**Kick-off: soft prosthetic hand for the trials lab**

Our prosthetics research lab needs a soft right hand that can hold fragile things and feel them. We'll build about ten a year ourselves. The first trials run on the lab's robot arm, before any wearer is involved.

**What it must do**
- Four fingers and a thumb, of adult size. Each finger curls by at least 170° in all and the thumb by 120°. Joints move at 90°/s.
- Each fingertip presses with 1.8 N. One straight finger, held out level, carries 0.15 kg.
- If power or supply is cut, the hand lets go by itself.
- Index finger and thumb sense touch at a dozen places or more on each pad, and also pick up vibration, so that we can tell textures apart. We want at least 500 readings a second.
- It survives a 100 N knock on the knuckles.

**Limits**
- 350 g without hoses to the bench.
- 240 mm from the arm's face to the longest fingertip. The palm, with whatever connectors plug into it, is at most 125 mm wide.
- Indoors, 15 to 35 °C.

**What it fits**
- Arm flange to ISO 9409-1-50-4-M6: 63 mm face, M6 threads on a 50 mm circle, 31.5 mm recess, 6 mm dowel hole.
- The bench's control box has 14 valved air outlets at 48 kPa, with relief at 55 kPa, on 3 mm hose with a 1.5 mm bore. It also gives 5 V at up to 0.2 W and a serial line. Use as much or as little of it as you like. How the hand is driven is open.

**Service and cost**
Students will take the hand off the arm often. That should take under ten minutes, without reconnecting lines one at a time. Aim for $1,500 a hand in materials and outside work. Processes and suppliers are your choice.

# The design

**What a knuckle has to hold**

The hardest pose is the straight finger held out level. I allow 100 mm from knuckle to tip, which puts the middle of the pad 82 mm from the knuckle's hinge. The 0.15 kg then asks 0.15 × 9.81 × 0.082 = 0.121 N m, and the finger's own weight brings that to about 0.13. Pressing with 1.8 N at the same lever asks 0.148 N m. The middle joint, 48 mm from the pad, needs 0.086 N m for 1.8 N, and the end joint, at 17 mm, 0.031. The thumb's base joint also has a 48 mm lever. So the knuckle sets the drive.

**Air or motors**

Small gearmotors with tendons are the obvious rival. Fourteen of them at 10 g each add 140 g to a hand that weighs about 270 g without them, which breaks the 350 g limit. Five motors with coupled tendons would fit, but a gearbox small enough for the palm tends to hold its position when power fails, and this hand must let go. The bench already has valves and air. I use inflatable joints that are cast straight: vent them and the rubber opens the hand.

A finger made wholly of silicone would be simpler, but then 100 mm of rubber yields to a side load. I put rigid bones between three 15 mm joints, so only 45 mm is soft. Three joints in each of four fingers and two in the thumb use all 14 outlets. A thumb that also swivels would need a fifteenth, so it stands square out of the palm's face and bends toward the index finger. That gives up grips that need the thumb turned.

**One joint, fourteen times**

At ten hands a year, one mould for all 14 joints serves the cost aim better than a size for each position, so I began with a single size. The joint is a D, 18 mm wide and 15 thick. It has three chambers, parted by two 1.5 mm slits cut 7 mm deep from the back, over a 5 mm floor that acts as hinge and return spring.

At its resting size the joint is too weak. A chamber of about 91 mm² with its centre 7.3 mm above the floor's tape gives only 0.048 MPa × 91 × 7.3 = 32 N mm. The rest has to come from the chambers swelling and pushing on each other across the slits. I estimate 0.13 N m held straight at 48 kPa, and about 0.09 at 50° of bend. That rests on a silicone of about Shore 15A that stiffens as it stretches; one that doesn't would balloon. So each batch is pulled before use. The skin is 2 mm, thinned to 1.5 at the crowns of the end chambers and 1.2 at the webs, so that the three swell together.

A woven cotton tape, 8 × 0.3 mm, is cast into the floor to stop it stretching. Its 5 mm tails are epoxied into slots in the bones. At an estimated 15 N pull, the two faces of a tail see 15 / 74 mm² = 0.2 MPa in a bone, and about 0.4 in a fingertip, where only the 3 mm end plate holds it. Silicone sealant bonds the end faces, locked in a shallow dovetail bed. Each joint is cast in one piece round a soluble core, so its inlet is the only opening in the skin.

**Bones, and a palm that holds them**

The bones are printed in PLA, which is cheap and stiff, and 35 °C is well below where it softens. Proximal bones are 19 mm long, middle bones 16 and tips 20. The proximal and middle bones are printed with their layers along the finger, and silicone sleeves are cast round their webs.

A free joint may swell to 29 mm wide at 48 kPa. The knuckle joints' middles lie on a 169.5 mm radius at 10° steps, which spaces them 29.5 mm apart. Parallel fingers would keep that pitch out to the tips; the fan gives the outer joints more room. The price is tips that stand about 46 mm apart, which is poor for small objects. At the 55 kPa relief a joint may reach 34 mm and press on its neighbour; if the first ones bind when measured, the fan must widen.

The palm is two PA12 shells with 3 mm walls, printed from nylon powder. Injection moulds can't pay back on ten sets. The seam runs 4 mm above the arm's axis. The finger bases drop into slots in the lower shell and stand 2 mm above the seam, where the back shell closes over them, so no finger needs a screw. Three M3 screws from the palm side close the shells.

For the knock, I let the lower half of the neck carry everything. The lever to the neck screws is 84 mm, so 8.4 N m on a section modulus of about 800 mm³ gives 10 to 11 MPa, a quarter or less of what printed PA12 bears. Two M6 screws hold the flange, through steel sleeves that keep their preload off the nylon.

**Feeling with a pad 18 mm wide**

A dozen places could be a 3 × 4 grid at the surface. With 2 mm strips and 2.5 mm gaps that is 15.5 mm long, but the flat of the pad is at most 13.5 long. I use two depths. A 3 × 3 array lies under the cover and a 2 × 3 array lies deeper, curved over a silicone core: 15 places. Both are conductive fabric strips crossing a piezoresistive sheet, cut flat without tooling. A 10 mm piezo disc on the nail picks up vibration. Each of these two tips has 13 leads, potted in epoxy on the side of the nail so that flexing can't work their joints on the fabric.

A board in the palm reads both tips, so the 26 leads end there; only four wires go on to the bench, through an M5 socket. Columns are driven in turn and rows read over 1 kΩ, so a pressed cell draws under 5 V / 1 kΩ = 5 mA. Only the bare board and its sockets are in the model yet, not this circuit.

**Fourteen hoses, two screws**

Each joint has its own line of the bench's hose size, and no passage is narrower than the nipples' 1.2 mm bore. The knuckle tubes stay in the palm. The eight tubes of the middle and end joints arch over the knuckles, where the arches are slack for closing, and enter the back through three slots between the fingers. The slots are open down to the seam, so the back lifts off finished plumbing. The index harness is 267 mm long against an estimated need of 250 at full curl.

All lines end at a block sunk in the little finger's side of the palm. One plug, keyed by a pin, joins them. Its nipples meet the block's collar to collar across a 2 mm silicone gasket, squeezed to 1.5 by two stops. A clamp plate wedges the hoses on their barbs. Fourteen separate couplings would have to be reconnected one at a time, which the brief rules out.

**Putting it together**

Joints are cast and tested under water first. Sensing tips are built up on their nails and tested before they are closed. Each digit is then bonded from its base outward in a straight jig. Thumb, board and fingers go into the palm shell, then the port block with its tubes, then the plugs and a cable tie on the harnesses. The back drops on, and the hand goes onto the arm. The digits are bonded, so a burst joint means replacing a whole digit; the slots let a finger lift out once the back is off and its tubes and leads are free.

**Check against the brief**

- Adult size: 184 mm from heel to index tip fits; the 102 mm palm is broader than nearly any adult's, so the lab must accept it, or the joints must be made to swell less so that the knuckles can close up.
- Curl: 75 + 78 + 44 = 197° for a finger and 75 + 60 = 135° for the thumb by design; to be tested.
- Speed, 90°/s: to be tested.
- 1.8 N at the fingertip: missed. A straight finger gives 0.13 / 0.082 = 1.6 N. With the outer joints curled to a 72 mm lever it reaches 1.8, but with the knuckle itself at 50° it falls to about 1.25. Before release the four fingers need a stronger knuckle joint, tested to give 0.148 N m straight and 1.8 × 0.072 = 0.13 at 50°. That costs a second mould, and its swelling may push the knuckles further apart. The model doesn't have this stronger joint yet: it still uses the single size for all 14. The thumb gives 0.13 / 0.048 = 2.7 N straight but about 0.09 / 0.048 = 1.9 at 50°, too close for an estimate; under 0.086 N m there, it needs the stronger joint too.
- 0.15 kg on a straight finger: to be tested. It needs about 0.13 N m of an estimated 0.13, so there is no margin until the knuckle is stronger.
- Letting go: vented joints spring straight, but the box's valves must vent when power or the air supply fails, since shut valves would trap the air; to be tested.
- Touch: 15 places and a vibration disc on index finger and thumb, met; telling textures apart is to be tested. I plan 1,000 readings a second; rate and 0.2 W to be worked out with the board's circuit, then tested.
- Knock: the neck has ample strength; the wall at the knuckles is to be tested.
- Mass: about 270 g estimated, against 350; to be weighed.
- Length: 211 mm over the index finger's cover, against 240, met.
- Width: 110 mm over the plug's screw heads, tubes and hoses apart, met with the present knuckle spacing; to be checked against 125 if the stronger joints widen it.
- Temperature: PLA, the first material to soften, does so near 55 °C, against 35 asked; met.
- Arm flange: 63 mm face, 50 mm bolt circle, 31.1 mm spigot for the 31.5 recess and 6 mm dowel; met, with two of its four threads used, because the neck covers the others.
- Swap: two plug screws, one cable and two flange screws; to be timed.
- Cost: not costed; the parts list must be priced against $1,500 before release. Two joint moulds, printed rigid parts and flat-cut fabric serve it.

The weakest point is the rubber. Torque, swelling and speed all hang on its curve, so the first finger gets measured before the other digits are cast and the palm is printed.

design.py (build123d, millimetres) builds the pieces and their assembly, and ends with product, the parts list, where each made piece names the folder of its shop programs. Its other words: bodies: what moves as one, the first standing still; joins: how the copies of a body hold; joints: a tree, each at 0 in the pose drawn; cables: drawn only; order: each copy with the way it comes from, and how far; show: about six seconds of the product at work; stands: false if it is held, hung or bolted down; mounted: what a wall, door or bench holds; slings: cloth or cord fast to two bodies; yearly: how many are made in a year; spec: the ratings, loads, sizes and flows of such a product; drives: what moves each axis; tools: tool points with their payload. Part 1 of 2:

FILE: design.py
"""Hybrid soft prosthetic right hand: printed bones between 14 inflatable silicone joints."""
import functools
import math

from build123d import *


# ---------------------------------------------------------------- sizes
# Hand frame: origin in the middle of the arm's flange face, fingers toward -x, thumb toward -y, back of the hand up.
AXIS_HEIGHT = 97.7  # the straight thumb reaches down to z = 0

# Wrist, to ISO 9409-1-50-4-M6
FLANGE_D, FLANGE_T = 63, 10
BOLT_CIRCLE, BOLT_D, BOLT_HOLE, BOLT_L = 50, 6, 6.6, 16
LIMITER_D = 9  # a steel sleeve under each screw's head keeps the preload off the nylon
RECESS_D, RECESS_DEPTH = 31.5, 6
SPIGOT_L = 3
DOWEL_D, DOWEL_L, DOWEL_SEAT, DOWEL_ANGLE = 6, 10, 5, 45
ARM_D, ARM_L, ARM_STEP, ARM_CHAMFER, ARM_THREAD = 75, 46, 6, 3, 8
ARM_RING_L, ARM_RING_T, ARM_RING_PROUD = 7, 2, 0.5
ARM_PLUG_X, ARM_PLUG_ANGLE, ARM_PLUG_D, ARM_FLAT = 35, 45, 10, 33
ARM_BLEND, ARM_PLUG_COLLAR = 1.5, (11.5, 2)
NECK_W, NECK_H, NECK_R, NECK_BLEND = 50, 22, 5, 3
NECK_POCKET = (24, 16)

# Palm
WALL = 3
SEAM_Z, BACK_Z, BELLY_Z, KNUCKLE_Z = 4, 16, -22, -11
HEEL_X, HEEL_R = -26, 18
BACK_LINE = ((-115, 15.6), (-75, BACK_Z), (-20, 14))  # x and height
BELLY_LINE = ((-115, -23), (-55, BELLY_Z), (-20, -18.5))
THUMB_SIDE = ((-115, -48), (HEEL_X, -44))
LITTLE_SIDE = ((HEEL_X, 39), (-70, 53.5), (-115, 55))
FAN_CENTRE, KNUCKLE_R, FAN_STEP = (52, -36), 159, 10
BELLY_SLOPE = ((147, KNUCKLE_Z), (126, -17.5), (98, -23))  # radius from the fan's centre, height
BACK_EDGE_R, BELLY_EDGE_R, KNUCKLE_EDGE_R = 7, 12, 2.5
SCOOP_CORNER, SCOOP_Z, SCOOP_R = (-60, -18), -14.2, 6
LIP_T, LIP_H = 1.3, 1.5
SEAM_GROOVE = 0.5  # runs round palm, neck and flange
PLAY = 0.2  # on each side of a printed fit
LEAD_IN = 0.5
PALM_SCREW = (-61, 0)
NECK_SCREWS = ((-17.5, -17.5), (-17.5, 17.5))
SCREW_SEAT_Z, SCREW_L = -7.5, 16
SCREW_HOLE, SCREW_HEAD_BORE = 3.4, 6.2
POST_D, POST_FOOT_D, POST_SEAT_T, BACK_POST_D = 7, 9.5, 2, 8
INSERT_D, INSERT_L, INSERT_HOLE_L = 4, 4, 5.2
THUMB_NOTCH_X, THUMB_NOTCH = -51, (9, 7)
THUMB_SOCKET_WALL, THUMB_LEAD_Y, THUMB_LEAD_WAY = 2, 11.3, (8, 4)  # the harness plug passes end on
# The tubes' ways through the back are slots between the fingers, open down to the seam, so that the back lifts off the finished plumbing
TUBE_SLOT_W, TUBE_SLOT_L, WAY_EDGE_R = 8, 24, 1

# Digits. A digit's frame: x toward its tip, z from its flat palm side to its back.
FINGER_W, FINGER_T = 18, 15
FINGER_R = FINGER_W / 2
CROWN_Z = FINGER_T - FINGER_R
JOINT_L, PROXIMAL_L, MIDDLE_L, TIP_L, BASE_T = 15, 19, 16, 20, 3
FINGER_Z = -8
THUMB_AT, THUMB_YAW = (-56, -32, -14.5), 8
THUMB_BEAD_W, THUMB_BEAD_H = 2.5, 3.5  # sealant round the thumb's root
PLATE_T, PALM_PLATE_T = 2, 1.5
CORE_W, CORE_H, CORE_R = 11, 13.2, 4
ANCHOR_D, ANCHOR_Z = 3.4, 4.2  # the sleeve keys through the bone
FILM_T = 0.4  # sealant over the whole of each end plate
BED_RIM, BED_LIP, BED_UNDERCUT, BED_T, BED_Z = 1.6, 0.4, 0.4, 0.8, 3  # the dovetail bed that locks it to the bone
BASE_NECK_W, BASE_FLANGE_W, BASE_FLANGE_T, BASE_H, BASE_CHAMFER = 11, 15, 2, 14, 0.4
BASE_L = BASE_T + WALL + 2 * PLAY + BASE_FLANGE_T
TENON_W, TENON_H, TENON_L, TENON_SEAT = 10, 11, 5, 2
TUBE_D, DUCT_D = 3, 2
TUBE_SOCKET_D = TUBE_D + 2 * PLAY  # sealant fills the gap
PORT_BACK, PORT_ANGLE, PORT_SHOULDER, PORT_L = 6.5, 68, 2.5, 11
PORT_BOSS_D, PORT_BOSS_ROOT_D, PORT_BOSS_L = 5.6, 6.6, 4

# Joint actuators. One straight casting serves all 14 joints: air swells and bends it, and it springs straight when vented.
# The skin is thick, against ballooning; the end chambers' crowns and the webs are thinner, so that the three chambers swell together and press on each other
SKIN_T, WEB_T, ROOT_T, FLOOR_T = 2, 1.2, 1.6, 5
END_CROWN_T, END_CROWN_LIFT = 1.5, 0.8
SLIT_W, SLIT_X, SLIT_ROOT_Z = 1.5, JOINT_L / 3, 8
STUB_D, STUB_L, STUB_CHAMFER, INLET_Z = 5, 5, 0.3, 9.3
TAPE_W, TAPE_T, TAPE_Z, TAPE_TAIL = 8, 0.3, 1, 5  # woven tape in the floor, which keeps its length and ties bone to bone
TAPE_HOLE_D, TAPE_HOLE_XS = 2, (-TAPE_TAIL / 2, JOINT_L + TAPE_TAIL / 2)  # they hook it taut in the mould, and key the epoxy in the bones
DIGITS = ("index", "middle", "ring", "little", "thumb")
FINGERS, SENSING = DIGITS[:4], ("index", "thumb")
# Rubber: platinum silicone of about Shore 15A that stiffens as it stretches: 0.2, 0.6 and 1.3 MPa at 100, 200 and 300 % (Yeoh 36 and 4.8 kPa).
# Each batch is pulled and must come within 5 % of that, since a rubber with a flat curve would balloon.
# Calculated with it, a free joint bends steadily with pressure, and is through its range by 31 kPa, as a ball of 21 x 25.
# Left free at 48 kPa it is 29 wide, within the knuckles' pitch, and at the relief pressure 34, with no runaway.
# Held straight it gives 0.12 to 0.14 N m at 48 kPa and 0.16 at 55; at the 50 degrees of a grip, 0.09 at 48 kPa.
JOINT_TORQUE = 0.13  # N m, of every joint: 1.6 N at the tip of a straight finger, and 1.8 N once its outer joints have curled to a lever of 72 mm
# Name, full flexion, length of the link that it carries
FINGER_AXES = (("MCP", 75, PROXIMAL_L), ("PIP", 78, MIDDLE_L), ("DIP", 44, TIP_L))
THUMB_AXES = (("base", 75, MIDDLE_L), ("end", 60, TIP_L))
WORKING_BAR, RELIEF_BAR, TIP_NEWTONS, KNOCK_NEWTONS = 0.48, 0.55, 1.8, 100
JOINT_SPEED = 90  # degrees a second

# Fingertip
NAIL_PLATE_T, PAD_EDGE_R, SENSOR_PAD_EDGE_R = 3, 5, 3.5
SENSOR_X = 9.5
DISC_D, DISC_T, DISC_POCKET_D, DISC_POCKET_H = 10, 0.4, 8.5, 2.6
PAD_KEYS, PAD_KEY_D, PAD_KEY_HEAD_D, PAD_KEY_L = ((5, -7), (10, 7), (17.5, 0)), 1.6, 2.4, 1.6
LEAD_GROOVE_W, LEAD_ANGLE = 1.4, 110
PAD_POCKET_W, LEAD_WAY_Z = 12.6, 3.2  # the sensor pad's pocket, and the floor of the ways that lead out of its side
FABRIC_T, STRIP_W, BAND_W, CELL_GAP = 0.2, 2, 3, 2.5
ARRAY_LAYERS = 5  # bonding fabric, strips, piezoresistive sheet, crossing strips, bonding fabric
ARRAY_FILM_T = 0.2  # sealant between the pad and the outer array
SHEET_MARGIN = 1  # each sheet stands out beyond the electrodes that it keeps apart
TAIL_L = 2  # each strip and band runs on past its sheet, to take its lead
ARRAY_W, BANDS_L = 3 * STRIP_W + 2 * CELL_GAP, 2 * BAND_W + CELL_GAP
SHEET_W, MIDDLE_SHEET_L, OVERHANG = ARRAY_W + 2 * SHEET_MARGIN, BANDS_L + 2 * SHEET_MARGIN, SHEET_MARGIN + TAIL_L
MIDDLE_X = SENSOR_X + SHEET_MARGIN  # the middle array's tails lie behind it
ARCH_R, ARCH_H, ARCH_W, ARCH_L = 11, 2.8, 12.2, 12.6  # the middle array lies on this arch
ARCH_Z = CROWN_Z - ARCH_H + ARCH_R
COVER_T, COVER_FROM, COVER_LEAD_GAP, COVER_EASE = 1, 3, 1.5, 0.3
COVER_EDGE_R, COVER_CHIN_R, COVER_NOSE_R = 2.5, 3.5, 6
LANE_Y, LANE_Z, LANE_H = FINGER_R + COVER_LEAD_GAP / 2, 4.1, 4.8  # the harness where it leaves a tip cover
POTTING_T, POTTING_H, POTTING_EDGE_R = 2.5, 10, 0.8  # the bead that anchors it there

# Port block, sunk in the little finger's side of the palm so that the shells guard its nipples
PORT_BLOCK_AT, PORT_BLOCK_YAW = (-56.5, 45.3, 1), -15  # middle of its outer face
PORT_BLOCK, PORT_BLOCK_RIM, CHEEK_BEHIND, CHEEK_T = (33, 4, 15), 1.5, 5, 13
PORT_COLUMNS, PORT_PITCH, PORT_ROW_Z = 7, 4.5, 4.5  # two rows, so that each nipple is reached from above or below
NIPPLE_D, NIPPLE_L, NIPPLE_BORE, NIPPLE_COLLAR = 2, 5, 1.2, (4, 0.6)
BARB_D, BARB_TIP_D, BARB_L = 2.3, 1.6, 2
GUIDE_PIN_X, GUIDE_PIN_D, GUIDE_PIN_L = 13.5, 3, 6.5  # enters before the gasket touches, and keys the plug

# Hose plug: joins all 14 supply hoses at once
# Its nipples meet those of the block collar to collar, across a gasket that two stops let the screws squeeze by a quarter
GASKET_T, GASKET_SQUEEZE, GASKET_HOLE = 2, 0.5, 2
PLUG_STOP_D, PLUG_GAP = 5.4, 2 * NIPPLE_COLLAR[1] + GASKET_T - GASKET_SQUEEZE
CLAMP_T, CLAMP_RIM_T, CLAMP_RIM_H = 5.5, 2, 1
CLAMP_MOUTH_D, CLAMP_GRIP_D, CLAMP_EXIT_D = 3.6, 3.2, 3.8  # a hose is 3.5 across on its barb
CLAMP_FROM = PLUG_GAP + PORT_BLOCK[1]
HOSE_PLUG_T = CLAMP_FROM + CLAMP_T
PLUG_SCREW_X, PLUG_SCREW_L, CLAMP_SCREW_L = 6.75, 16, 9.5

# Signal socket, in the open on the corner of the heel
LINK_SOCKET_AT, LINK_SOCKET_YAW = (-29.1, 36, -1), 30
LINK_SOCKET_D, LINK_SOCKET_L, LINK_NOSE_L, LINK_SEAT_D, LINK_SEAT_T = 5, 7, 4.5, 9, 3.5

# Touch board
BOARD_AT, BOARD, BOARD_T, BOARD_R = (-42.75, 6, -11), (23.5, 47), 1.6, 2
BOARD_HOLES, BOARD_HOLE_D = ((-8.5, -20), (-8.5, 20), (8.5, 0)), 2.4
BOARD_BOSS_D, BOARD_SCREW_D, BOARD_SCREW_L, BOARD_PILOT_D, BOARD_PILOT_L = 5, 2.2, 6.5, 1.7, 5.7
PIN_PITCH, SOCKET_W, SOCKET_H, SOCKET_WALL, PLUG_TOP = 1.25, 3.2, 4.2, 0.4, 5.7
HARNESS_PINS, LINK_PINS = 13, 4
SOCKETS = {"thumb": (8.5, -13, 90), "index": (8.5, 13, 90), "link": (1, 20.5, 0)}  # x, y and turn on the board

# The post to which both harnesses are tied before they reach their plugs
TIE_AT, TIE_POST, TIE_BAR_T = (BOARD_AT[0] + SOCKETS["thumb"][0], -22, 2), (8, 6), 2  # middle of its top
TIE_W, TIE_T, TIE_HEAD, HARNESS_H = 2.5, 1, (3.6, 4.5, 4.5), 2.8

LOW = (Align.CENTER, Align.CENTER, Align.MIN)
HIGH = (Align.CENTER, Align.CENTER, Align.MAX)
FAR, OVERRUN = 100, 0.5  # a cut that runs right through, and one that just breaks out


# ---------------------------------------------------------------- frames
HAND = Pos(0, 0, AXIS_HEIGHT)
ALONG_X = Rot(0, 90, 0)
PORT_BLOCK_FRAME = Pos(PORT_BLOCK_AT) * Rot(0, 0, PORT_BLOCK_YAW)
LINK_SOCKET_SEAT = Pos(LINK_SOCKET_AT) * Rot(0, 0, LINK_SOCKET_YAW) * ALONG_X  # z points out of the hand
THUMB_FRAME = Pos(THUMB_AT) * Rot(0, 0, -THUMB_YAW) * Rot(0, 90, 0)


def knuckle_frame(k):
    """The front of finger k's base plate; at k + 0.5, the gap beside it."""
    return Pos(*FAN_CENTRE, FINGER_Z) * Rot(0, 0, 180 - k * FAN_STEP) * Pos(KNUCKLE_R + BASE_T, 0, 0)


def port_frame(length):
    """A bone's side port: from the air duct on the bone's axis, z points out along the tube."""
    return Pos(length - PORT_BACK, 0, INLET_Z) * Rot(0, 0, 180 + PORT_ANGLE) * ALONG_X


def on_block(x, z=0):
    """A place on the port block's outer face, in the block's own frame: z points out of the hand."""
    return Pos(x, 0, z) * Rot(-90, 0, 0)


def port_place(column, row):
    return on_block((column - (PORT_COLUMNS - 1) / 2) * PORT_PITCH, row * PORT_ROW_Z)


PORT_PLACES = [port_place(column, row) for row in (-1, 1) for column in range(PORT_COLUMNS)]
PLUG_SCREWS = [on_block(side * PLUG_SCREW_X) for side in (-1, 1)]


def socket_frame(name):
    x, y, turn = SOCKETS[name]
    return Pos(BOARD_AT) * Pos(x, y, BOARD_T) * Rot(0, 0, turn)


def on_bolt_circle(angle):
    """A place on the flange face; angle 0 is the top, and z points at the arm."""
    return Rot(angle, 0, 0) * Pos(0, 0, BOLT_CIRCLE / 2) * ALONG_X


# ---------------------------------------------------------------- palm
@functools.cache
def palm_plan(inset):
    """The palm's outline at the seam."""
    with BuildSketch() as plan:
        with BuildLine():
            Polyline(LITTLE_SIDE[-1], *THUMB_SIDE, LITTLE_SIDE[0])
            ThreePointArc(*LITTLE_SIDE)
        make_face()
        fillet(plan.vertices().group_by(Axis.X)[-1], HEEL_R)
        with Locations(FAN_CENTRE):
            Circle(KNUCKLE_R, mode=Mode.INTERSECT)
        if inset:
            offset(amount=-inset, kind=Kind.INTERSECTION)
    return plan.sketch


@functools.cache
def palm_body(inset):
    """The palm's skin, or with an inset the room inside it."""
    from_fan = lambda p: math.dist((p.X, p.Y), FAN_CENTRE)
    with BuildPart() as body:
        extrude(palm_plan(inset), FAR, both=True)
        back, belly = [(x, z - inset) for x, z in BACK_LINE], [(x, z + inset) for x, z in BELLY_LINE]
        with BuildSketch(Plane.XZ):
            with BuildLine():
                ThreePointArc(*back)
                ThreePointArc(*belly)
                Line(back[0], belly[0])
                Line(back[-1], belly[-1])
            make_face()
        extrude(amount=FAR, both=True, mode=Mode.INTERSECT)
        fillet(body.faces().sort_by(Axis.Z)[-1].edges(), BACK_EDGE_R - inset)
        fillet([e for e in body.faces().sort_by(Axis.Z)[0].edges() if from_fan(e @ 0.5) < KNUCKLE_R - inset - 1], BELLY_EDGE_R - inset)
        # The belly rises toward the knuckles
        slope = [(r, z + inset) for r, z in BELLY_SLOPE]
        with BuildSketch(Plane((*FAN_CENTRE, 0), (1, 0, 0), (0, -1, 0))):
            with BuildLine():
                ThreePointArc(*slope)
                Polyline(slope[-1], (slope[-1][0], -FAR), (KNUCKLE_R + 5, -FAR), (KNUCKLE_R + 5, slope[0][1]), slope[0])
            make_face()
        revolve(axis=Axis((*FAN_CENTRE, 0), (0, 0, 1)), mode=Mode.SUBTRACT)
        if not inset:
            flat = body.faces().filter_by(Plane.XY)[0]
            fillet(flat.edges().sort_by(lambda e: from_fan(e @ 0.5))[-1], KNUCKLE_EDGE_R)
        # Scoop for the thumb
        with BuildSketch(Plane.XY.offset(SCOOP_Z + inset)):
            with Locations((SCOOP_CORNER[0] - inset, SCOOP_CORNER[1] + inset)):
                RectangleRounded(FAR, FAR, SCOOP_R + inset, align=(Align.MIN, Align.MAX))
        extrude(amount=-FAR, mode=Mode.SUBTRACT)
    return body.part


@functools.cache
def wrist_body():
    """Neck, flange and centring spigot."""
    with BuildPart() as wrist:
        with BuildSketch(Plane.YZ):
            Circle(FLANGE_D / 2)
        extrude(amount=-FLANGE_T)
        chamfer(wrist.edges().filter_by(GeomType.CIRCLE), LEAD_IN)
        with BuildSketch(Plane.YZ.offset(-FLANGE_T)):
            RectangleRounded(NECK_W, NECK_H, NECK_R)
        extrude(amount=HEEL_X - WALL / 2 + FLANGE_T)
        fillet(wrist.faces().filter_by(Plane.YZ).sort_by(Axis.X)[1].inner_wires()[0].edges(), NECK_BLEND)
        with BuildSketch(Plane.YZ):
            Circle(RECESS_D / 2 - PLAY)
        extrude(amount=SPIGOT_L)
        chamfer(wrist.edges().group_by(Axis.X)[-1], LEAD_IN)
        with Locations(on_bolt_circle(0), on_bolt_circle(180)):
            Hole(LIMITER_D / 2 + PLAY / 2, FLANGE_T)
    return wrist.part


def palm_half(keep):
    """The hollow palm and wrist on one side of the seam."""
    with BuildPart() as half:
        add(palm_body(0))
        add(wrist_body())
        add(palm_body(WALL), mode=Mode.SUBTRACT)
        split(bisect_by=Plane.XY.offset(SEAM_Z), keep=keep)
    return half.part


def seam_groove():
    flange_w = 2 * math.sqrt((FLANGE_D / 2) ** 2 - SEAM_Z ** 2)
    with BuildPart() as groove:
        with BuildSketch(Plane.XY.offset(SEAM_Z)):
            Rectangle(3 * FAR, 3 * FAR, align=(Align.MAX, Align.CENTER))
            add(palm_plan(SEAM_GROOVE), mode=Mode.SUBTRACT)
            Rectangle(WALL - HEEL_X, NECK_W - 2 * SEAM_GROOVE, align=(Align.MAX, Align.CENTER), mode=Mode.SUBTRACT)
            Rectangle(FLANGE_T + NECK_BLEND, flange_w - 2 * SEAM_GROOVE, align=(Align.MAX, Align.CENTER), mode=Mode.SUBTRACT)
        extrude(amount=-SEAM_GROOVE)
    return groove.part


@functools.cache
def shell_openings():
    """What both shells leave free: the fingers' slots, the port block's seat and the pocket in the neck."""
    width, thick, high = PORT_BLOCK
    with BuildPart() as openings:
        with Locations(*[knuckle_frame(k) * Pos(-BASE_T - WALL / 2, 0, 0) for k in range(len(FINGERS))]):
            Box(WALL + 1, BASE_NECK_W + 2 * PLAY, BASE_H + PLAY, align=LOW)
        with Locations(PORT_BLOCK_FRAME):
            Box(width + 2 * PLAY, 2 * (CHEEK_T - CHEEK_BEHIND + 1), high + 2 * PLAY)
            with Locations((0, -thick / 2, 0)):
                Box(width + 2 * (PORT_BLOCK_RIM + PLAY), thick / 2 + 2 * PLAY, high + 2 * PLAY)
        with BuildSketch(Plane.YZ.offset(-FLANGE_T)):
            RectangleRounded(*NECK_POCKET, NECK_R - WALL)
        extrude(amount=HEEL_X - 2 * WALL + FLANGE_T)
    return openings.part


@functools.cache
def port_block_cheeks():
    """A frame behind the wall, grooved to hold the port block."""
    width, _, high = PORT_BLOCK
    with BuildPart() as cheeks:
        with Locations(PORT_BLOCK_FRAME * Pos(0, -CHEEK_BEHIND, 0)):
            Box(width + 2 * (PORT_BLOCK_RIM + WALL / 2), CHEEK_T, high + 2 * WALL, align=(Align.CENTER, Align.MIN, Align.CENTER))
        add(palm_body(WALL / 3), mode=Mode.INTERSECT)
    return cheeks.part


@functools.cache
def make_palm_shell():
    with BuildPart() as fittings:
        add(port_block_cheeks())
        with Locations((*PALM_SCREW, BELLY_Z)):
            Cylinder(POST_D / 2, SEAM_Z - BELLY_Z, align=LOW)
            Cylinder(POST_FOOT_D / 2, SCREW_SEAT_Z + POST_SEAT_T - BELLY_Z, align=LOW)
        with Locations(*[Pos(BOARD_AT) * Pos(*at) for at in BOARD_HOLES]):
            Cylinder(BOARD_BOSS_D / 2, BOARD_AT[2] - BELLY_Z, align=HIGH)
        with Locations(THUMB_FRAME * Pos(0, 0, TENON_H / 2) * Rot(0, -90, 0)):
            Box(TENON_H + 2 * THUMB_SOCKET_WALL, TENON_W + 2 * THUMB_SOCKET_WALL, TENON_L + TENON_SEAT, align=LOW)
        with Locations(LINK_SOCKET_SEAT):
            Cylinder(LINK_SEAT_D / 2, LINK_SEAT_T, align=HIGH)
        with Locations(TIE_AT):
            Box(*TIE_POST, TIE_AT[2] - BELLY_Z, align=HIGH)
            with Locations((0, 0, -TIE_BAR_T)):
                Box(TIE_POST[0], TIE_W + 2 * PLAY, 2 * TIE_T, align=HIGH, mode=Mode.SUBTRACT)
        add(palm_body(WALL / 2), mode=Mode.INTERSECT)
        split(bisect_by=Plane.XY.offset(SEAM_Z), keep=Keep.BOTTOM)
    with BuildPart() as shell:
        add(palm_half(Keep.BOTTOM))
        add(seam_groove(), mode=Mode.SUBTRACT)
        add(fittings.part)
        # Lip that locates the back shell
        with BuildSketch(Plane.XY.offset(SEAM_Z)):
            add(palm_plan(WALL - LIP_T))
            add(palm_plan(WALL), mode=Mode.SUBTRACT)
        extrude(amount=LIP_H)
        add(shell_openings(), mode=Mode.SUBTRACT)
        # Thumb: the socket on whose floor its tenon is clamped, the notch for its tubes and the way for its harness
        with Locations(THUMB_FRAME * Pos(0, 0, TENON_H / 2) * Rot(0, -90, 0)):
            Box(TENON_H + 2 * PLAY, TENON_W + 2 * PLAY, TENON_L, align=LOW, mode=Mode.SUBTRACT)
            Cylinder(SCREW_HOLE / 2, TENON_L + TENON_SEAT, align=LOW, mode=Mode.SUBTRACT)
        with BuildSketch(Plane.XZ.offset(-THUMB_SIDE[1][1] - 2 * WALL)):
            with Locations((THUMB_NOTCH_X, SEAM_Z)):
                RectangleRounded(THUMB_NOTCH[0], 2 * THUMB_NOTCH[1], TUBE_D)
        extrude(amount=4 * WALL, mode=Mode.SUBTRACT)
        with BuildSketch(Plane(THUMB_FRAME * Pos(0, THUMB_LEAD_Y, CROWN_Z) * ALONG_X)):
            RectangleRounded(*THUMB_LEAD_WAY, WAY_EDGE_R)
        extrude(amount=2 * WALL, both=True, mode=Mode.SUBTRACT)
        # Seat of the signal socket
        with Locations(LINK_SOCKET_SEAT):
            Cylinder(LINK_SEAT_D / 2, WALL, align=LOW, mode=Mode.SUBTRACT)
            Cylinder(LINK_SOCKET_D / 2 + PLAY, LINK_SOCKET_L, align=HIGH, mode=Mode.SUBTRACT)
        # Screws, from the palm side
        with Locations(*[(*at, SCREW_SEAT_Z) for at in (PALM_SCREW, *NECK_SCREWS)]):
            Cylinder(SCREW_HOLE / 2, SCREW_L, align=LOW, mode=Mode.SUBTRACT)
            Cylinder(SCREW_HEAD_BORE / 2, SCREW_L, align=HIGH, mode=Mode.SUBTRACT)
        with Locations(*[Pos(BOARD_AT) * Pos(*at) for at in BOARD_HOLES]):
            Cylinder(BOARD_PILOT_D / 2, BOARD_PILOT_L, align=HIGH, mode=Mode.SUBTRACT)
        with Locations(on_bolt_circle(180 + DOWEL_ANGLE)):
            CounterSinkHole(DOWEL_D / 2 + PLAY, DOWEL_D / 2 + PLAY + LEAD_IN, DOWEL_SEAT, 90)
    return shell.part


@functools.cache
def make_back_shell():
    with BuildPart() as fittings:
        add(port_block_cheeks())
        with Locations((*PALM_SCREW, SEAM_Z)):
            Cylinder(BACK_POST_D / 2, BACK_Z - SEAM_Z - WALL / 2, align=LOW)
        split(bisect_by=Plane.XY.offset(SEAM_Z), keep=Keep.TOP)
    with BuildPart() as shell:
        add(palm_half(Keep.TOP))
        # It has no share in the spigot, so it lifts off while the hand stays on the arm
        split(bisect_by=Plane.YZ, keep=Keep.BOTTOM)
        add(fittings.part)
        # Rebate for the lip
        with BuildSketch(Plane.XY.offset(SEAM_Z)):
            add(palm_plan(WALL - LIP_T - PLAY))
            add(palm_plan(WALL + PLAY), mode=Mode.SUBTRACT)
        extrude(amount=LIP_H + PLAY, mode=Mode.SUBTRACT)
        add(shell_openings(), mode=Mode.SUBTRACT)
        # Slots for the tubes and the index harness
        for k in range(len(FINGERS) - 1):
            with BuildSketch(Plane(knuckle_frame(k + 0.5) * Pos(-BASE_T, 0, 0))):
                SlotOverall(2 * TUBE_SLOT_L, TUBE_SLOT_W)
            extrude(amount=FAR, mode=Mode.SUBTRACT)
            fillet([e for e in shell.edges(Select.LAST) if all(palm_body(0).shell().distance_to(e @ t) < 0.01 for t in (0.25, 0.75)) and (e @ 0.5).Z > SEAM_Z + 0.1], WAY_EDGE_R)
        with Locations(*[(*at, SEAM_Z) for at in (PALM_SCREW, *NECK_SCREWS)]):
            Cylinder(INSERT_D / 2, INSERT_HOLE_L, align=LOW, mode=Mode.SUBTRACT)
    return shell.part


@functools.cache
def make_port_block():
    """Carries the 14 air ports and the hose plug's guide pin and inserts; its tongues slide into the shells."""
    width, thick, high = PORT_BLOCK
    with BuildPart() as block:
        with Locations((0, -thick / 2, 0)):
            Box(width, thick, high)
            Box(width + 2 * PORT_BLOCK_RIM, thick / 2, high)
        chamfer(block.edges().filter_by(Axis.Y).filter_by(lambda e: abs(e.center().X) > width / 2 + 1), LEAD_IN)
        with Locations(on_block(GUIDE_PIN_X)):
            Cylinder(GUIDE_PIN_D / 2, GUIDE_PIN_L, align=LOW)
        chamfer(block.edges().group_by(Axis.Y)[-1], LEAD_IN)
        with Locations(*PORT_PLACES):
            Hole(NIPPLE_D / 2 + PLAY)
        with Locations(*PLUG_SCREWS):
            Hole(INSERT_D / 2)
    return block.part


def plug_plate(start, thickness, extra_height=0):
    """A plate as large as the port block's face, so far in front of it."""
    width, _, high = PORT_BLOCK
    with BuildPart() as plate:
        with Locations((0, start, 0)):
            Box(width, thickness, high + 2 * extra_height, align=(Align.CENTER, Align.MIN, Align.CENTER))
    return plate.part


@functools.cache
def make_hose_plug():
    """Carries the 14 nipples onto which the supply hoses are pushed, one by one and in full view. Its two stops hold the gasket."""
    with BuildPart() as plug:
        add(plug_plate(PLUG_GAP, PORT_BLOCK[1]))
        chamfer(plug.edges().group_by(Axis.Y)[0], BASE_CHAMFER)
        with Locations(*PLUG_SCREWS):
            Cylinder(PLUG_STOP_D / 2, PLUG_GAP, align=LOW)
            Hole(SCREW_HOLE / 2)
        with Locations(*PORT_PLACES):
            Hole(NIPPLE_D / 2 + PLAY)
        with Locations(on_block(GUIDE_PIN_X)):
            Hole(GUIDE_PIN_D / 2 + PLAY)
        with Locations(on_block(0)):
            Hole(BOARD_PILOT_D / 2)
    return plug.part


def gasket_holes():
    """Diameter, and place across and up the block's face."""
    return [*((GASKET_HOLE, at.position.X, at.position.Z) for at in PORT_PLACES), *((PLUG_STOP_D, at.position.X, 0) for at in PLUG_SCREWS), (GUIDE_PIN_D + 2 * PLAY, GUIDE_PIN_X, 0)]


@functools.cache
def make_port_gasket():
    """Seals each pair of collars on a land 1 mm wide, of which 0.6 is left when they stand furthest off centre."""
    width, _, high = PORT_BLOCK
    with BuildPart() as gasket:
        with BuildSketch():
            Rectangle(width, high)
            for diameter, *at in gasket_holes():
                with Locations(tuple(at)):
                    Circle(diameter / 2, mode=Mode.SUBTRACT)
        extrude(amount=GASKET_T)
    return gasket.part


@functools.cache
def make_hose_clamp():
    """Slid down the hoses and screwed to the plug, it squeezes each hose's wall by a quarter on its barb; a pull only wedges the hose tighter."""
    grip_from, grip_to = NIPPLE_L - BARB_L, CLAMP_T - 2 * LEAD_IN
    with BuildPart() as hose_way:
        with BuildSketch(Plane.XZ):
            Polygon((0, 0), (CLAMP_MOUTH_D / 2, 0), (CLAMP_GRIP_D / 2, grip_from), (CLAMP_GRIP_D / 2, grip_to), (CLAMP_EXIT_D / 2, CLAMP_T), (0, CLAMP_T), align=None)
        revolve(axis=Axis.Z)
    with BuildPart() as clamp:
        add(plug_plate(CLAMP_FROM, CLAMP_T))
        add(plug_plate(HOSE_PLUG_T - CLAMP_RIM_T, CLAMP_RIM_T, CLAMP_RIM_H))
        chamfer(clamp.edges().group_by(Axis.Y)[-1], LEAD_IN)
        with Locations(*[at * Pos(0, 0, CLAMP_FROM) for at in PORT_PLACES]):
            add(hose_way.part, mode=Mode.SUBTRACT)
        with Locations(*PLUG_SCREWS):
            Hole(SCREW_HOLE / 2)
        with Locations(on_block(0)):
            Hole(BOARD_HOLE_D / 2)
    return clamp.part


# ---------------------------------------------------------------- bones
def finger_section(inset=0, floor=None):
    """The D of a digit, across x."""
    r, z = FINGER_R - inset, inset if floor is None else floor
    with BuildSketch(Plane.YZ) as section:
        with BuildLine():
            Polyline((r, CROWN_Z), (r, z), (-r, z), (-r, CROWN_Z))
            ThreePointArc((-r, CROWN_Z), (0, CROWN_Z + r), (r, CROWN_Z))
        make_face()
    return section.sketch


def tape_section(play=0):
    with BuildSketch(Plane.YZ) as section:
        with Locations((0, TAPE_Z + TAPE_T / 2)):
            Rectangle(TAPE_W + 2 * play, TAPE_T + 2 * play)
    return section.sketch


def tail_slot(way):
    """The tape's tail is bonded in this slot. In a fingertip it runs right through the nail's plate."""
    with BuildPart() as slot:
        extrude(tape_section(PLAY), TAPE_TAIL + PLAY, dir=(way, 0, 0))
    return slot.part


@functools.cache
def sealant_room(way):
    """The film on an end plate and its dovetail bed: way is -1 behind an inlet, with the stub's socket, and 1 beyond the far end."""
    mouth, bottom = finger_section(BED_RIM, BED_Z), finger_section(BED_RIM - BED_UNDERCUT, BED_Z - BED_UNDERCUT)
    with BuildPart() as room:
        extrude(finger_section(), FILM_T, dir=(way, 0, 0))
        extrude(mouth, FILM_T + BED_LIP, dir=(way, 0, 0))
        loft([Pos(way * (FILM_T + BED_LIP), 0, 0) * mouth, Pos(way * (FILM_T + BED_T), 0, 0) * bottom])
        if way < 0:
            with Locations(Pos(0, 0, INLET_Z) * ALONG_X):
                Cylinder(STUB_D / 2 + PLAY, STUB_L, align=HIGH)
                with Locations((0, 0, -FILM_T - BED_T)):
                    Cone(STUB_D / 2, STUB_D / 2 + LEAD_IN, LEAD_IN, align=HIGH)
    return room.part


@functools.cache
def joint_seat(way):
    """What an end plate leaves free for its actuator: room for the sealant, the tape's tail and the stub."""
    with BuildPart() as seat:
        add(sealant_room(way))
        add(tail_slot(way))
        if way < 0:
            with Locations(Pos(0, 0, INLET_Z) * ALONG_X):
                Cylinder(STUB_D / 2 + PLAY, STUB_L + PLAY, align=HIGH)
    return seat.part


@functools.cache
def bone_frame(length):
    """Two end plates, the palm plate and the web between them."""
    with BuildPart() as frame:
        for x in (0, length - PLATE_T):
            extrude(Pos(x, 0, 0) * finger_section(), PLATE_T, dir=(1, 0, 0))
        with BuildSketch(Plane.YZ.offset(PLATE_T)) as web:
            Rectangle(CORE_W, CORE_H, align=(Align.CENTER, Align.MIN))
            fillet(web.vertices().group_by(Axis.Y)[-1], CORE_R)
            Rectangle(FINGER_W, PALM_PLATE_T, align=(Align.CENTER, Align.MIN))
        extrude(amount=length - 2 * PLATE_T)
        with Locations(Pos(length / 2, 0, ANCHOR_Z) * Rot(90, 0, 0)):
            Hole(ANCHOR_D / 2)
    return frame.part


@functools.cache
def air_way(length):
    """From the tube's socket in the side of a bone to the next actuator's stub."""
    with BuildPart() as way:
        with Locations(Pos(length - PORT_BACK - DUCT_D / 2 - PLAY, 0, INLET_Z) * ALONG_X):
            Cylinder(TUBE_D / 2, PORT_BACK, align=LOW)
        with Locations(port_frame(length)):
            Cylinder(DUCT_D / 2, PORT_L, align=LOW)
            with Locations((0, 0, PORT_SHOULDER)):
                Cylinder(TUBE_SOCKET_D / 2, PORT_L, align=LOW)
        add(Pos(length, 0, 0) * joint_seat(-1))
    return way.part


def bone(length):
    with BuildPart() as link:
        add(bone_frame(length))
        add(joint_seat(1), mode=Mode.SUBTRACT)
        add(air_way(length), mode=Mode.SUBTRACT)
    return link.part


@functools.cache
def make_proximal_bone():
    return bone(PROXIMAL_L)


@functools.cache
def make_middle_bone():
    return bone(MIDDLE_L)


@functools.cache
def make_thumb_base():
    with BuildPart() as base:
        add(bone_frame(MIDDLE_L))
        Box(TENON_L, TENON_W, TENON_H, align=(Align.MAX, Align.CENTER, Align.MIN))
        chamfer(base.edges().group_by(Axis.X)[0], LEAD_IN)
        with Locations(Pos(-TENON_L, 0, TENON_H / 2) * ALONG_X):
            Cylinder(INSERT_D / 2, INSERT_HOLE_L, align=LOW, mode=Mode.SUBTRACT)
        add(air_way(MIDDLE_L), mode=Mode.SUBTRACT)
    return base.part


@functools.cache
def make_finger_base():
    """The plate stands before the palm's wall and the flange behind it."""
    neck = WALL + 2 * PLAY
    with BuildPart() as base:
        extrude(finger_section(), BASE_T, dir=(-1, 0, 0))
        with BuildSketch() as plan:
            with Locations((-BASE_T - neck, 0)):
                RectangleRounded(BASE_FLANGE_T, BASE_FLANGE_W, LEAD_IN, align=(Align.MAX, Align.CENTER))
                Rectangle(neck, BASE_NECK_W, align=(Align.MIN, Align.CENTER))
        extrude(amount=BASE_H)
        chamfer(base.edges().filter_by(Axis.X).filter_by(lambda e: e.center().X < -BASE_T - neck), BASE_CHAMFER)
        add(joint_seat(-1), mode=Mode.SUBTRACT)
        with Locations(Pos(0, 0, INLET_Z) * ALONG_X):
            Hole(TUBE_SOCKET_D / 2)
    return base.part


@functools.cache
def sleeve_skin(length):
    """The outside of a bone in its sleeve, with the boss that leads the tube out."""
    with BuildPart() as skin:
        extrude(finger_section(), length, dir=(1, 0, 0))
        with Locations(port_frame(length) * Pos(0, 0, PORT_L)):
            Cone(PORT_BOSS_ROOT_D / 2, PORT_BOSS_D / 2, PORT_BOSS_L, align=HIGH)
    return skin.part


def sleeve(length):
    """Silicone cast round a bone's web."""
    with BuildPart() as silicone:
        add(sleeve_skin(length))
        add(bone_frame(length), mode=Mode.SUBTRACT)
        with Locations(port_frame(length)):
            Cylinder(TUBE_SOCKET_D / 2, 2 * PORT_L, align=LOW, mode=Mode.SUBTRACT)
    return silicone.part


@functools.cache
def make_proximal_sleeve():
    return sleeve(PROXIMAL_L)


@functools.cache
def make_middle_sleeve():
    return sleeve(MIDDLE_L)


# ---------------------------------------------------------------- joint actuators
def slits(width, root_z):
    """The two slits in an actuator's back; wider and deeper, the folds of skin round them."""
    with BuildPart() as cuts:
        with BuildSketch(Plane.XZ):
            with Locations(*[(x, root_z + FINGER_T / 2) for x in (SLIT_X, JOINT_L - SLIT_X)]):
                SlotOverall(FINGER_T, width, rotation=90)
        extrude(amount=FINGER_W, both=True)
    return cuts.part


@functools.cache
def actuator_air():
    """Three chambers, the passage along the floor, and the inlet."""
    end_l = SLIT_X - SLIT_W / 2 - 2 * WEB_T
    with BuildPart() as air:
        extrude(Pos(WEB_T, 0, 0) * finger_section(SKIN_T, FLOOR_T), JOINT_L - 2 * WEB_T, dir=(1, 0, 0))
        add(slits(SLIT_W + 2 * WEB_T, SLIT_ROOT_Z - ROOT_T), mode=Mode.SUBTRACT)
        for x in (WEB_T, JOINT_L - WEB_T - end_l):
            extrude(Pos(x, 0, END_CROWN_LIFT) * finger_section(END_CROWN_T + END_CROWN_LIFT, FLOOR_T), end_l, dir=(1, 0, 0))
        with Locations(Pos(-STUB_L, 0, INLET_Z) * ALONG_X):
            Cylinder(TUBE_D / 2, STUB_L + WEB_T + OVERRUN, align=LOW)
    return air.part


@functools.cache
def actuator_skin():
    """An actuator's outside: body, slits and inlet stub."""
    with BuildPart() as skin:
        extrude(finger_section(), JOINT_L, dir=(1, 0, 0))
        add(slits(SLIT_W, SLIT_ROOT_Z), mode=Mode.SUBTRACT)
        with Locations(Pos(0, 0, INLET_Z) * ALONG_X):
            Cylinder(STUB_D / 2, STUB_L, align=HIGH)
        chamfer(skin.faces().sort_by(Axis.X)[0].edges(), STUB_CHAMFER)
    return skin.part


@functools.cache
def make_strain_tape():
    """Carries the joint's pull, 15 N at stall, into each bone by a lap in shear: 0.2 MPa in a bone, 0.4 in a nail."""
    with BuildPart() as tape:
        extrude(Pos(-TAPE_TAIL, 0, 0) * tape_section(), JOINT_L + 2 * TAPE_TAIL, dir=(1, 0, 0))
        with Locations(*[(x, 0, TAPE_Z) for x in TAPE_HOLE_XS]):
            Hole(TAPE_HOLE_D / 2)
    return tape.part


@functools.cache
def make_actuator_at_rest():
    """Cast in one piece round its tape and a soluble core, so that the inlet is the only opening in its skin."""
    with BuildPart() as joint:
        add(actuator_skin())
        add(actuator_air(), mode=Mode.SUBTRACT)
        add(make_strain_tape(), mode=Mode.SUBTRACT)
    return joint.part


def sealant(way):
    with BuildPart() as film:
        add(sealant_room(way))
        extrude(tape_section(), FILM_T, dir=(way, 0, 0), mode=Mode.SUBTRACT)
        if way < 0:
            with Locations(Pos(0, 0, INLET_Z) * ALONG_X):
                Hole(STUB_D / 2)
    return film.part


@functools.cache
def make_inlet_sealant():
    """Bonds an actuator's inlet end to its bone, and seals the stub over its whole length."""
    return sealant(-1)


@functools.cache
def make_end_sealant():
    """Bonds an actuator's far end to the next bone."""
    return sealant(1)


def make_thumb_sealant():
    """A bead that blends the thumb into the palm, and leaves the way of its harness free."""
    foot = THUMB_AT[2] - SCOOP_Z
    with BuildPart() as bead:
        loft([Pos(foot, 0, 0) * finger_section(-THUMB_BEAD_W), Pos(foot + THUMB_BEAD_H, 0, 0) * finger_section(-FILM_T)])
        extrude(finger_section(), FAR, both=True, mode=Mode.SUBTRACT)
        with Locations((0, FINGER_R, CROWN_Z)):
            Box(FAR, FINGER_W, THUMB_LEAD_WAY[0], mode=Mode.SUBTRACT)
    return bead.part


# ---------------------------------------------------------------- fingertips
@functools.cache
def nail_pocket():
    """The disc's seat, the hollow behind it and the groove for its leads."""
    with BuildPart() as pocket:
        with Locations((SENSOR_X, 0, CROWN_Z)):
            Cylinder((DISC_D + 2 * PLAY) / 2, DISC_T, align=LOW)
            Cylinder(DISC_POCKET_D / 2, DISC_POCKET_H, align=LOW)
        with Locations(Pos(SENSOR_X, 0, CROWN_Z) * Rot(0, 0, LEAD_ANGLE)):
            Box(FINGER_W, LEAD_GROOVE_W, DISC_POCKET_H, align=(Align.MIN, Align.CENTER, Align.MIN))
    return pocket.part


@functools.cache
def pad_keys():
    """Dovetail pits in the nail, in which the pad is anchored."""
    with BuildPart() as keys:
        with Locations(*[(*at, CROWN_Z) for at in PAD_KEYS]):
            Cone(PAD_KEY_D / 2, PAD_KEY_HEAD_D / 2, PAD_KEY_L, align=LOW)
    return keys.part


@functools.cache
def nail_body():
    with BuildPart() as nail:
        with BuildSketch(Plane.XY.offset(CROWN_Z)):
            with BuildLine():
                Polyline((TIP_L - FINGER_R, FINGER_R), (NAIL_PLATE_T, FINGER_R), (NAIL_PLATE_T, 0), (TIP_L, 0))
                RadiusArc((TIP_L, 0), (TIP_L - FINGER_R, FINGER_R), -FINGER_R)
            make_face()
        revolve(axis=Axis((0, 0, CROWN_Z), (1, 0, 0)), revolution_arc=180)
        extrude(finger_section(), NAIL_PLATE_T, dir=(1, 0, 0))
        add(pad_keys(), mode=Mode.SUBTRACT)
    return nail.part


@functools.cache
def make_nail_frame():
    with BuildPart() as nail:
        add(nail_body())
        add(nail_pocket(), mode=Mode.SUBTRACT)
        add(joint_seat(1), mode=Mode.SUBTRACT)
    return nail.part


@functools.cache
def pad_body(edge_radius):
    with BuildPart() as pad:
        with BuildSketch():
            with BuildLine():
                Polyline((TIP_L - FINGER_R, FINGER_R), (NAIL_PLATE_T, FINGER_R), (NAIL_PLATE_T, -FINGER_R), (TIP_L - FINGER_R, -FINGER_R))
                ThreePointArc((TIP_L - FINGER_R, -FINGER_R), (TIP_L, 0), (TIP_L - FINGER_R, FINGER_R))
            make_face()
        extrude(amount=CROWN_Z)
        fillet(pad.edges().group_by(Axis.Z)[0].sort_by(Axis.X)[1:], edge_radius)
    return pad.part


@functools.cache
def make_fingertip_pad():
    """Cast on the primed nail; it fills the dovetail pits and the empty disc pocket."""
    with BuildPart() as pad:
        add(nail_pocket())
        add(nail_body(), mode=Mode.INTERSECT)
        add(pad_body(PAD_EDGE_R))
        add(pad_keys())
        add(tail_slot(1), mode=Mode.SUBTRACT)
    return pad.part


def arch_layer(layer, width, length):
    """Fabric lying on the pad's core, about the arch's axis: layer 0 is next to the core."""
    radius = ARCH_R + layer * FABRIC_T
    sweep_angle = math.degrees(width / (radius + FABRIC_T / 2))
    with BuildPart() as fabric:
        with BuildSketch(Plane(Rot(-sweep_angle / 2, 0, 0) * Rot(90, 0, 0))):
            with Locations((0, -radius - FABRIC_T / 2)):
                Rectangle(length, FABRIC_T)
        revolve(axis=Axis.X, revolution_arc=sweep_angle)
    return fabric.part


def round_arch(layer, length):
    """A turn toward +y by that length of a layer."""
    return Rot(math.degrees(length / (ARCH_R + (layer + 0.5) * FABRIC_T)), 0, 0)


@functools.cache
def make_middle_backing():
    return arch_layer(0, SHEET_W, MIDDLE_SHEET_L + TAIL_L)


@functools.cache
def make_middle_strip():
    return arch_layer(1, STRIP_W, BANDS_L + OVERHANG)


@functools.cache
def make_middle_sheet():
    return arch_layer(2, SHEET_W, MIDDLE_SHEET_L)


@functools.cache
def make_middle_band():
    return arch_layer(3, ARRAY_W + OVERHANG, BAND_W)


@functools.cache
def make_middle_facing():
    return arch_layer(4, SHEET_W, MIDDLE_SHEET_L)


ARCH = Pos(MIDDLE_X, 0, ARCH_Z)
STRIP_PITCH = STRIP_W + CELL_GAP
BAND_XS = [MIDDLE_X + k * (BAND_W + CELL_GAP) / 2 for k in (-1, 1)]
MIDDLE_BACKING = ARCH * Pos(-TAIL_L / 2, 0, 0)
MIDDLE_STRIPS = [ARCH * Pos(-OVERHANG / 2, 0, 0) * round_arch(1, k * STRIP_PITCH) for k in (-1, 0, 1)]
MIDDLE_BANDS = [Pos(x, 0, ARCH_Z) * round_arch(3, OVERHANG / 2) for x in BAND_XS]
OUTER_LAYERS = [Pos(SENSOR_X, 0, -ARRAY_FILM_T - (layer + 1) * FABRIC_T) for layer in range(ARRAY_LAYERS)]
OUTER_STRIPS = [OUTER_LAYERS[layer] * Rot(0, 0, turn) * Pos(OVERHANG / 2, k * STRIP_PITCH, 0) for turn, layer in ((0, 1), (90, 3)) for k in (-1, 0, 1)]


@functools.cache
def make_outer_strip():
    with BuildPart() as strip:
        Box(ARRAY_W + OVERHANG, STRIP_W, FABRIC_T, align=LOW)
    return strip.part


@functools.cache
def make_outer_sheet():
    with BuildPart() as sheet:
        Box(SHEET_W, SHEET_W, FABRIC_T, align=LOW)
    return sheet.part


def make_outer_facing():
    """Bonding fabric, one on each side of the outer array and as large as its sheet."""
    return make_outer_sheet()


@functools.cache
def make_pad_core():
    """Cast on the nail: an arch of silicone over the disc, on which the middle array is laid."""
    with BuildPart() as core:
        with BuildSketch(Plane.YZ.offset(SENSOR_X)):
            with Locations((0, ARCH_Z)):
                Circle(ARCH_R)
            Rectangle(ARCH_W, CROWN_Z, align=(Align.CENTER, Align.MIN), mode=Mode.INTERSECT)
        extrude(amount=ARCH_L / 2, both=True)
    return core.part

@functools.cache
def make_sensor_pad():
    """A cap, cast by itself and bonded over the wired middle array, so that no liquid silicone reaches the fabric.
    A gallery across its rear leaves the three strips' tails bare, and a way in its side each band's; their leads run out there."""
    with BuildPart() as pocket:
        with BuildSketch(Plane.YZ):
            with Locations((0, ARCH_Z)):
                Circle(ARCH_R + ARRAY_LAYERS * FABRIC_T)
            Rectangle(PAD_POCKET_W, FAR, mode=Mode.INTERSECT)
        extrude(amount=SENSOR_X + ARCH_L / 2 + PLAY)
    gallery_l = MIDDLE_X - MIDDLE_SHEET_L / 2
    with BuildPart() as pad:
        add(pad_body(SENSOR_PAD_EDGE_R))
        split(bisect_by=Plane.XY.offset(CROWN_Z - FILM_T), keep=Keep.BOTTOM)
        add(pocket.part, mode=Mode.SUBTRACT)
        with Locations((0, 0, TAPE_Z - PLAY)):
            Box(gallery_l, ARRAY_W, CROWN_Z, align=(Align.MIN, Align.CENTER, Align.MIN), mode=Mode.SUBTRACT)
        with BuildSketch(Plane.XY.offset(LEAD_WAY_Z)):
            Rectangle(BAND_XS[0], FINGER_W, align=(Align.MIN, Align.MIN))
            with Locations(*[(x, 0) for x in BAND_XS]):
                Rectangle(BAND_W + 2 * PLAY, FINGER_W, align=(Align.CENTER, Align.MIN))
        extrude(amount=CROWN_Z, mode=Mode.SUBTRACT)
    return pad.part


@functools.cache
def make_pad_sealant():
    """Bonds the rim of a sensor pad to its nail, and fills the dovetail pits."""
    with BuildPart() as film:
        add(pad_body(SENSOR_PAD_EDGE_R))
        split(bisect_by=Plane.XY.offset(CROWN_Z - FILM_T), keep=Keep.TOP)
        Box(SENSOR_X + ARCH_L / 2 + PLAY, PAD_POCKET_W, CROWN_Z, align=(Align.MIN, Align.CENTER, Align.MIN), mode=Mode.SUBTRACT)
        add(pad_keys())
    return film.part


@functools.cache
def make_array_sealant():
    """Bonds the outer array to the pad, so that it can't creep and work its leads."""
    with BuildPart() as film:
        Box(ARRAY_W, ARRAY_W, ARRAY_FILM_T, align=HIGH)
    return film.part


@functools.cache
def make_lead_potting():
    """Epoxy cast round the 13 leads on the side of the nail's plate, so that no pull or flexing reaches their joints on the fabric."""
    with BuildPart() as bead:
        with BuildSketch(Plane.YZ.offset(FILM_T)):
            with Locations((FINGER_R, 0)):
                SlotOverall(POTTING_H, 2 * POTTING_T, rotation=90, align=(Align.MIN, Align.CENTER))
        extrude(amount=NAIL_PLATE_T - FILM_T)
        fillet(bead.edges().group_by(Axis.X)[0], POTTING_EDGE_R)
        extrude(finger_section(), NAIL_PLATE_T, dir=(1, 0, 0), mode=Mode.SUBTRACT)
        with Locations((0, FINGER_R, LANE_Z)):
            Box(FAR, COVER_LEAD_GAP, LANE_H, align=(Align.CENTER, Align.MIN, Align.CENTER), mode=Mode.SUBTRACT)
    return bead.part


def cover_body(margin, rim=COVER_FROM):
    """The room in a tip cover, or with a margin its outside."""
    y0, y1, z0, z1 = -FINGER_R - margin, FINGER_R + COVER_LEAD_GAP + margin, -ARRAY_FILM_T - ARRAY_LAYERS * FABRIC_T - margin, FINGER_T + margin
    nose = TIP_L + PLAY + margin
    with BuildPart() as body:
        with BuildSketch(Plane.YZ.offset(rim)) as across:
            Polygon((y0, z0), (y1, z0), (y1, z1), (y0, z1), align=None)
            fillet(across.vertices().group_by(Axis.Y)[-1], FINGER_R + margin)
            fillet(across.vertices().group_by(Axis.Y)[0], COVER_EDGE_R + margin)
        extrude(amount=nose - rim)
        with BuildSketch(Plane.XZ) as side:
            with Locations((0, (z0 + z1) / 2)):
                Rectangle(nose, z1 - z0 + 2 * COVER_EASE, align=(Align.MIN, Align.CENTER))
            fillet(side.vertices().group_by(Axis.Y)[-1].sort_by(Axis.X)[-1], FINGER_R + margin)
            fillet(side.vertices().group_by(Axis.Y)[0].sort_by(Axis.X)[-1], COVER_CHIN_R + margin)
        extrude(amount=FINGER_W, both=True, mode=Mode.INTERSECT)
        with BuildSketch() as plan:
            with Locations((0, (y0 + y1) / 2)):
                Rectangle(nose + PLAY, y1 - y0 + 2 * COVER_EASE, align=(Align.MIN, Align.CENTER))
            fillet(plan.vertices().group_by(Axis.X)[-1], COVER_NOSE_R + margin)
        extrude(amount=FINGER_W, both=True, mode=Mode.INTERSECT)
    return body.part


@functools.cache
def make_tip_cover():
    with BuildPart() as cover:
        add(cover_body(COVER_T))
        add(cover_body(0), mode=Mode.SUBTRACT)
    return cover.part


@functools.cache
def make_touch_board():
    with BuildPart() as board:
        with BuildSketch():
            RectangleRounded(*BOARD, BOARD_R)
            with Locations(*BOARD_HOLES):
                Circle(BOARD_HOLE_D / 2, mode=Mode.SUBTRACT)
        extrude(amount=BOARD_T)
    return board.part


# ---------------------------------------------------------------- bought parts
def make_arm_flange():
    """The last link of the carrying arm, with its tool plug under a cap."""
    with BuildPart() as arm:
        with BuildSketch(Plane.XZ) as profile:
            Polygon((0, RECESS_D / 2), (RECESS_DEPTH, RECESS_D / 2), (RECESS_DEPTH, 0), (ARM_L + ARM_RING_L, 0), (ARM_L + ARM_RING_L, ARM_D / 2 - ARM_RING_T),
                    (ARM_L, ARM_D / 2 - ARM_RING_T), (ARM_L, ARM_D / 2), (ARM_STEP + ARM_CHAMFER, ARM_D / 2), (ARM_STEP, ARM_D / 2 - ARM_CHAMFER),
                    (ARM_STEP, FLANGE_D / 2), (0, FLANGE_D / 2), align=None)
            fillet(profile.vertices().sort_by_distance((ARM_STEP, FLANGE_D / 2))[0], ARM_BLEND)
            chamfer(profile.vertices().sort_by_distance((0, FLANGE_D / 2))[0], LEAD_IN)
        revolve(axis=Axis.X)
        with Locations(*[on_bolt_circle(a) for a in range(0, 360, 90)]):
            Hole(BOLT_D / 2, ARM_THREAD)
        with Locations(on_bolt_circle(180 + DOWEL_ANGLE)):
            Hole(DOWEL_D / 2 + 0.01, RECESS_DEPTH)
        with Locations(Rot(ARM_PLUG_ANGLE, 0, 0) * Pos(ARM_PLUG_X, 0, ARM_FLAT)):
            Box(2 * ARM_PLUG_D, FAR, ARM_PLUG_D, align=LOW, mode=Mode.SUBTRACT)
            Cylinder(ARM_PLUG_COLLAR[0] / 2, ARM_PLUG_COLLAR[1], align=LOW)
            Cylinder(ARM_PLUG_D / 2, ARM_PLUG_D, align=LOW)
        fillet(arm.edges(Select.LAST).filter_by(GeomType.CIRCLE).sort_by(Axis.Z)[-1], 2)
    return arm.part


def make_arm_ring():
    """The band that seals the arm's last joint."""
    with BuildPart() as ring:
        with BuildSketch(Plane.YZ.offset(ARM_L)):
            Circle(ARM_D / 2 + ARM_RING_PROUD)
            Circle(ARM_D / 2 - ARM_RING_T, mode=Mode.SUBTRACT)
        extrude(amount=ARM_RING_L)
        chamfer(ring.edges().filter_by(GeomType.CIRCLE).group_by(SortBy.RADIUS)[-1], ARM_RING_PROUD)
    return ring.part


def cap_screw(d, length, head_d, key):
    """ISO 4762."""
    with BuildPart() as screw:
        Cylinder(d / 2, length, align=HIGH)
        Cylinder(head_d / 2, d, align=LOW)
        chamfer(screw.edges().group_by(Axis.Z)[0] + screw.edges().group_by(Axis.Z)[-1], d / 10)
        with BuildSketch(Plane.XY.offset(d)):
            RegularPolygon(key / 2, 6, major_radius=False)
        extrude(amount=-d * 0.55, mode=Mode.SUBTRACT)
    return screw.part


def make_shell_screw():
    return cap_screw(3, SCREW_L, 5.5, 2.5)


def make_thumb_screw():
    return cap_screw(3, 6, 5.5, 2.5)


def make_plug_screw():
    return cap_screw(3, PLUG_SCREW_L, 5.5, 2.5)


def make_flange_screw():
    """ISO 7045 M6: a pan head with a cross recess."""
    with BuildPart() as screw:
        with BuildSketch(Plane.XZ):
            with BuildLine():
                Polyline((3.6, 4.6), (0, 4.6), (0, -BOLT_L), (2.4, -BOLT_L), (3, 0.6 - BOLT_L), (3, 0), (6, 0), (6, 1.9))
                RadiusArc((6, 1.9), (3.6, 4.6), -2.8)
            make_face()
        revolve(axis=Axis.Z)
        for plane in (Plane.XZ, Plane.YZ):
            with BuildSketch(plane):
                Polygon((-3.4, 4.6), (-1, 1.2), (1, 1.2), (3.4, 4.6), align=None)
            extrude(amount=0.55, both=True, mode=Mode.SUBTRACT)
    return screw.part


def make_flange_sleeve():
    with BuildPart() as limiter:
        Cylinder(LIMITER_D / 2, FLANGE_T, align=HIGH)
        chamfer(limiter.edges().filter_by(GeomType.CIRCLE), PLAY)
        Hole(BOLT_HOLE / 2)
    return limiter.part


def tapping_screw(length):
    with BuildPart() as screw:
        Cylinder(BOARD_SCREW_D / 2, length, align=HIGH)
        Cylinder(2.1, 1.8, align=LOW)
        fillet(screw.edges().sort_by(Axis.Z)[-1], 0.8)
        chamfer(screw.edges().sort_by(Axis.Z)[0], 0.8)
        with Locations((0, 0, 1.8)):
            Box(2.2, 0.5, 2, mode=Mode.SUBTRACT)
            Box(0.5, 2.2, 2, mode=Mode.SUBTRACT)
    return screw.part


def make_board_screw():
    return tapping_screw(BOARD_SCREW_L)


def make_clamp_screw():
    return tapping_screw(CLAMP_SCREW_L)


def make_insert():
    with BuildPart() as insert:
        Cylinder(INSERT_D / 2, INSERT_L, align=HIGH)
        Hole(1.5)
    return insert.part


def make_dowel():
    with BuildPart() as pin:
        Cylinder(DOWEL_D / 2, DOWEL_L, align=LOW)
        chamfer(pin.edges().filter_by(GeomType.CIRCLE), 0.6)
    return pin.part


def make_piezo_disc():
    with BuildPart() as disc:
        Cylinder(DISC_D / 2, DISC_T, align=LOW)
        Cylinder(3.5, DISC_T + 0.15, align=LOW)
    return disc.part


def make_air_port():
    """A stainless nipple through the port block or the hose plug: its flat collar seals on the gasket, and two barbs hold its tube."""
    with BuildPart() as port:
        Cylinder(NIPPLE_COLLAR[0] / 2, NIPPLE_COLLAR[1], align=LOW)
        Cylinder(NIPPLE_D / 2, PORT_BLOCK[1] + NIPPLE_L - 2 * BARB_L, align=HIGH)
        with Locations(*[(0, 0, k * BARB_L - PORT_BLOCK[1] - NIPPLE_L) for k in range(2)]):
            Cone(BARB_TIP_D / 2, BARB_D / 2, BARB_L, align=LOW)
        Hole(NIPPLE_BORE / 2)
    return port.part


def make_link_socket():
    """M5 panel socket, four poles."""
    with BuildPart() as socket:
        Cylinder(LINK_SOCKET_D / 2, LINK_SOCKET_L, align=HIGH)
        with BuildSketch():
            RegularPolygon(3.25, 6, major_radius=False)
        extrude(amount=1.2)
        Cylinder(LINK_SOCKET_D / 2, LINK_NOSE_L, align=LOW)
        with Locations((0, 0, LINK_NOSE_L)):
            with PolarLocations(1, LINK_PINS):
                Hole(0.3, 3)
    return socket.part


def make_link_nut():
    with BuildPart() as nut:
        with BuildSketch():
            RegularPolygon(3.5, 6, major_radius=False)
            Circle(LINK_SOCKET_D / 2, mode=Mode.SUBTRACT)
        extrude(amount=1.8)
    return nut.part


def make_cable_tie():
    """Drawn shut round the post's bar and the harnesses, with its tail cut off."""
    room = (TIE_POST[0], TIE_BAR_T + HARNESS_H)
    with BuildPart() as tie:
        with BuildSketch(Plane.XZ):
            with Locations((0, (HARNESS_H - TIE_BAR_T) / 2)):
                RectangleRounded(room[0] + 2 * TIE_T, room[1] + 2 * TIE_T, TIE_T)
                Rectangle(*room, mode=Mode.SUBTRACT)
        extrude(amount=TIE_W / 2, both=True)
        with Locations((-room[0] / 2, 0, HARNESS_H / 2)):
            Box(*TIE_HEAD, align=(Align.MAX, Align.CENTER, Align.CENTER))
    return tie.part
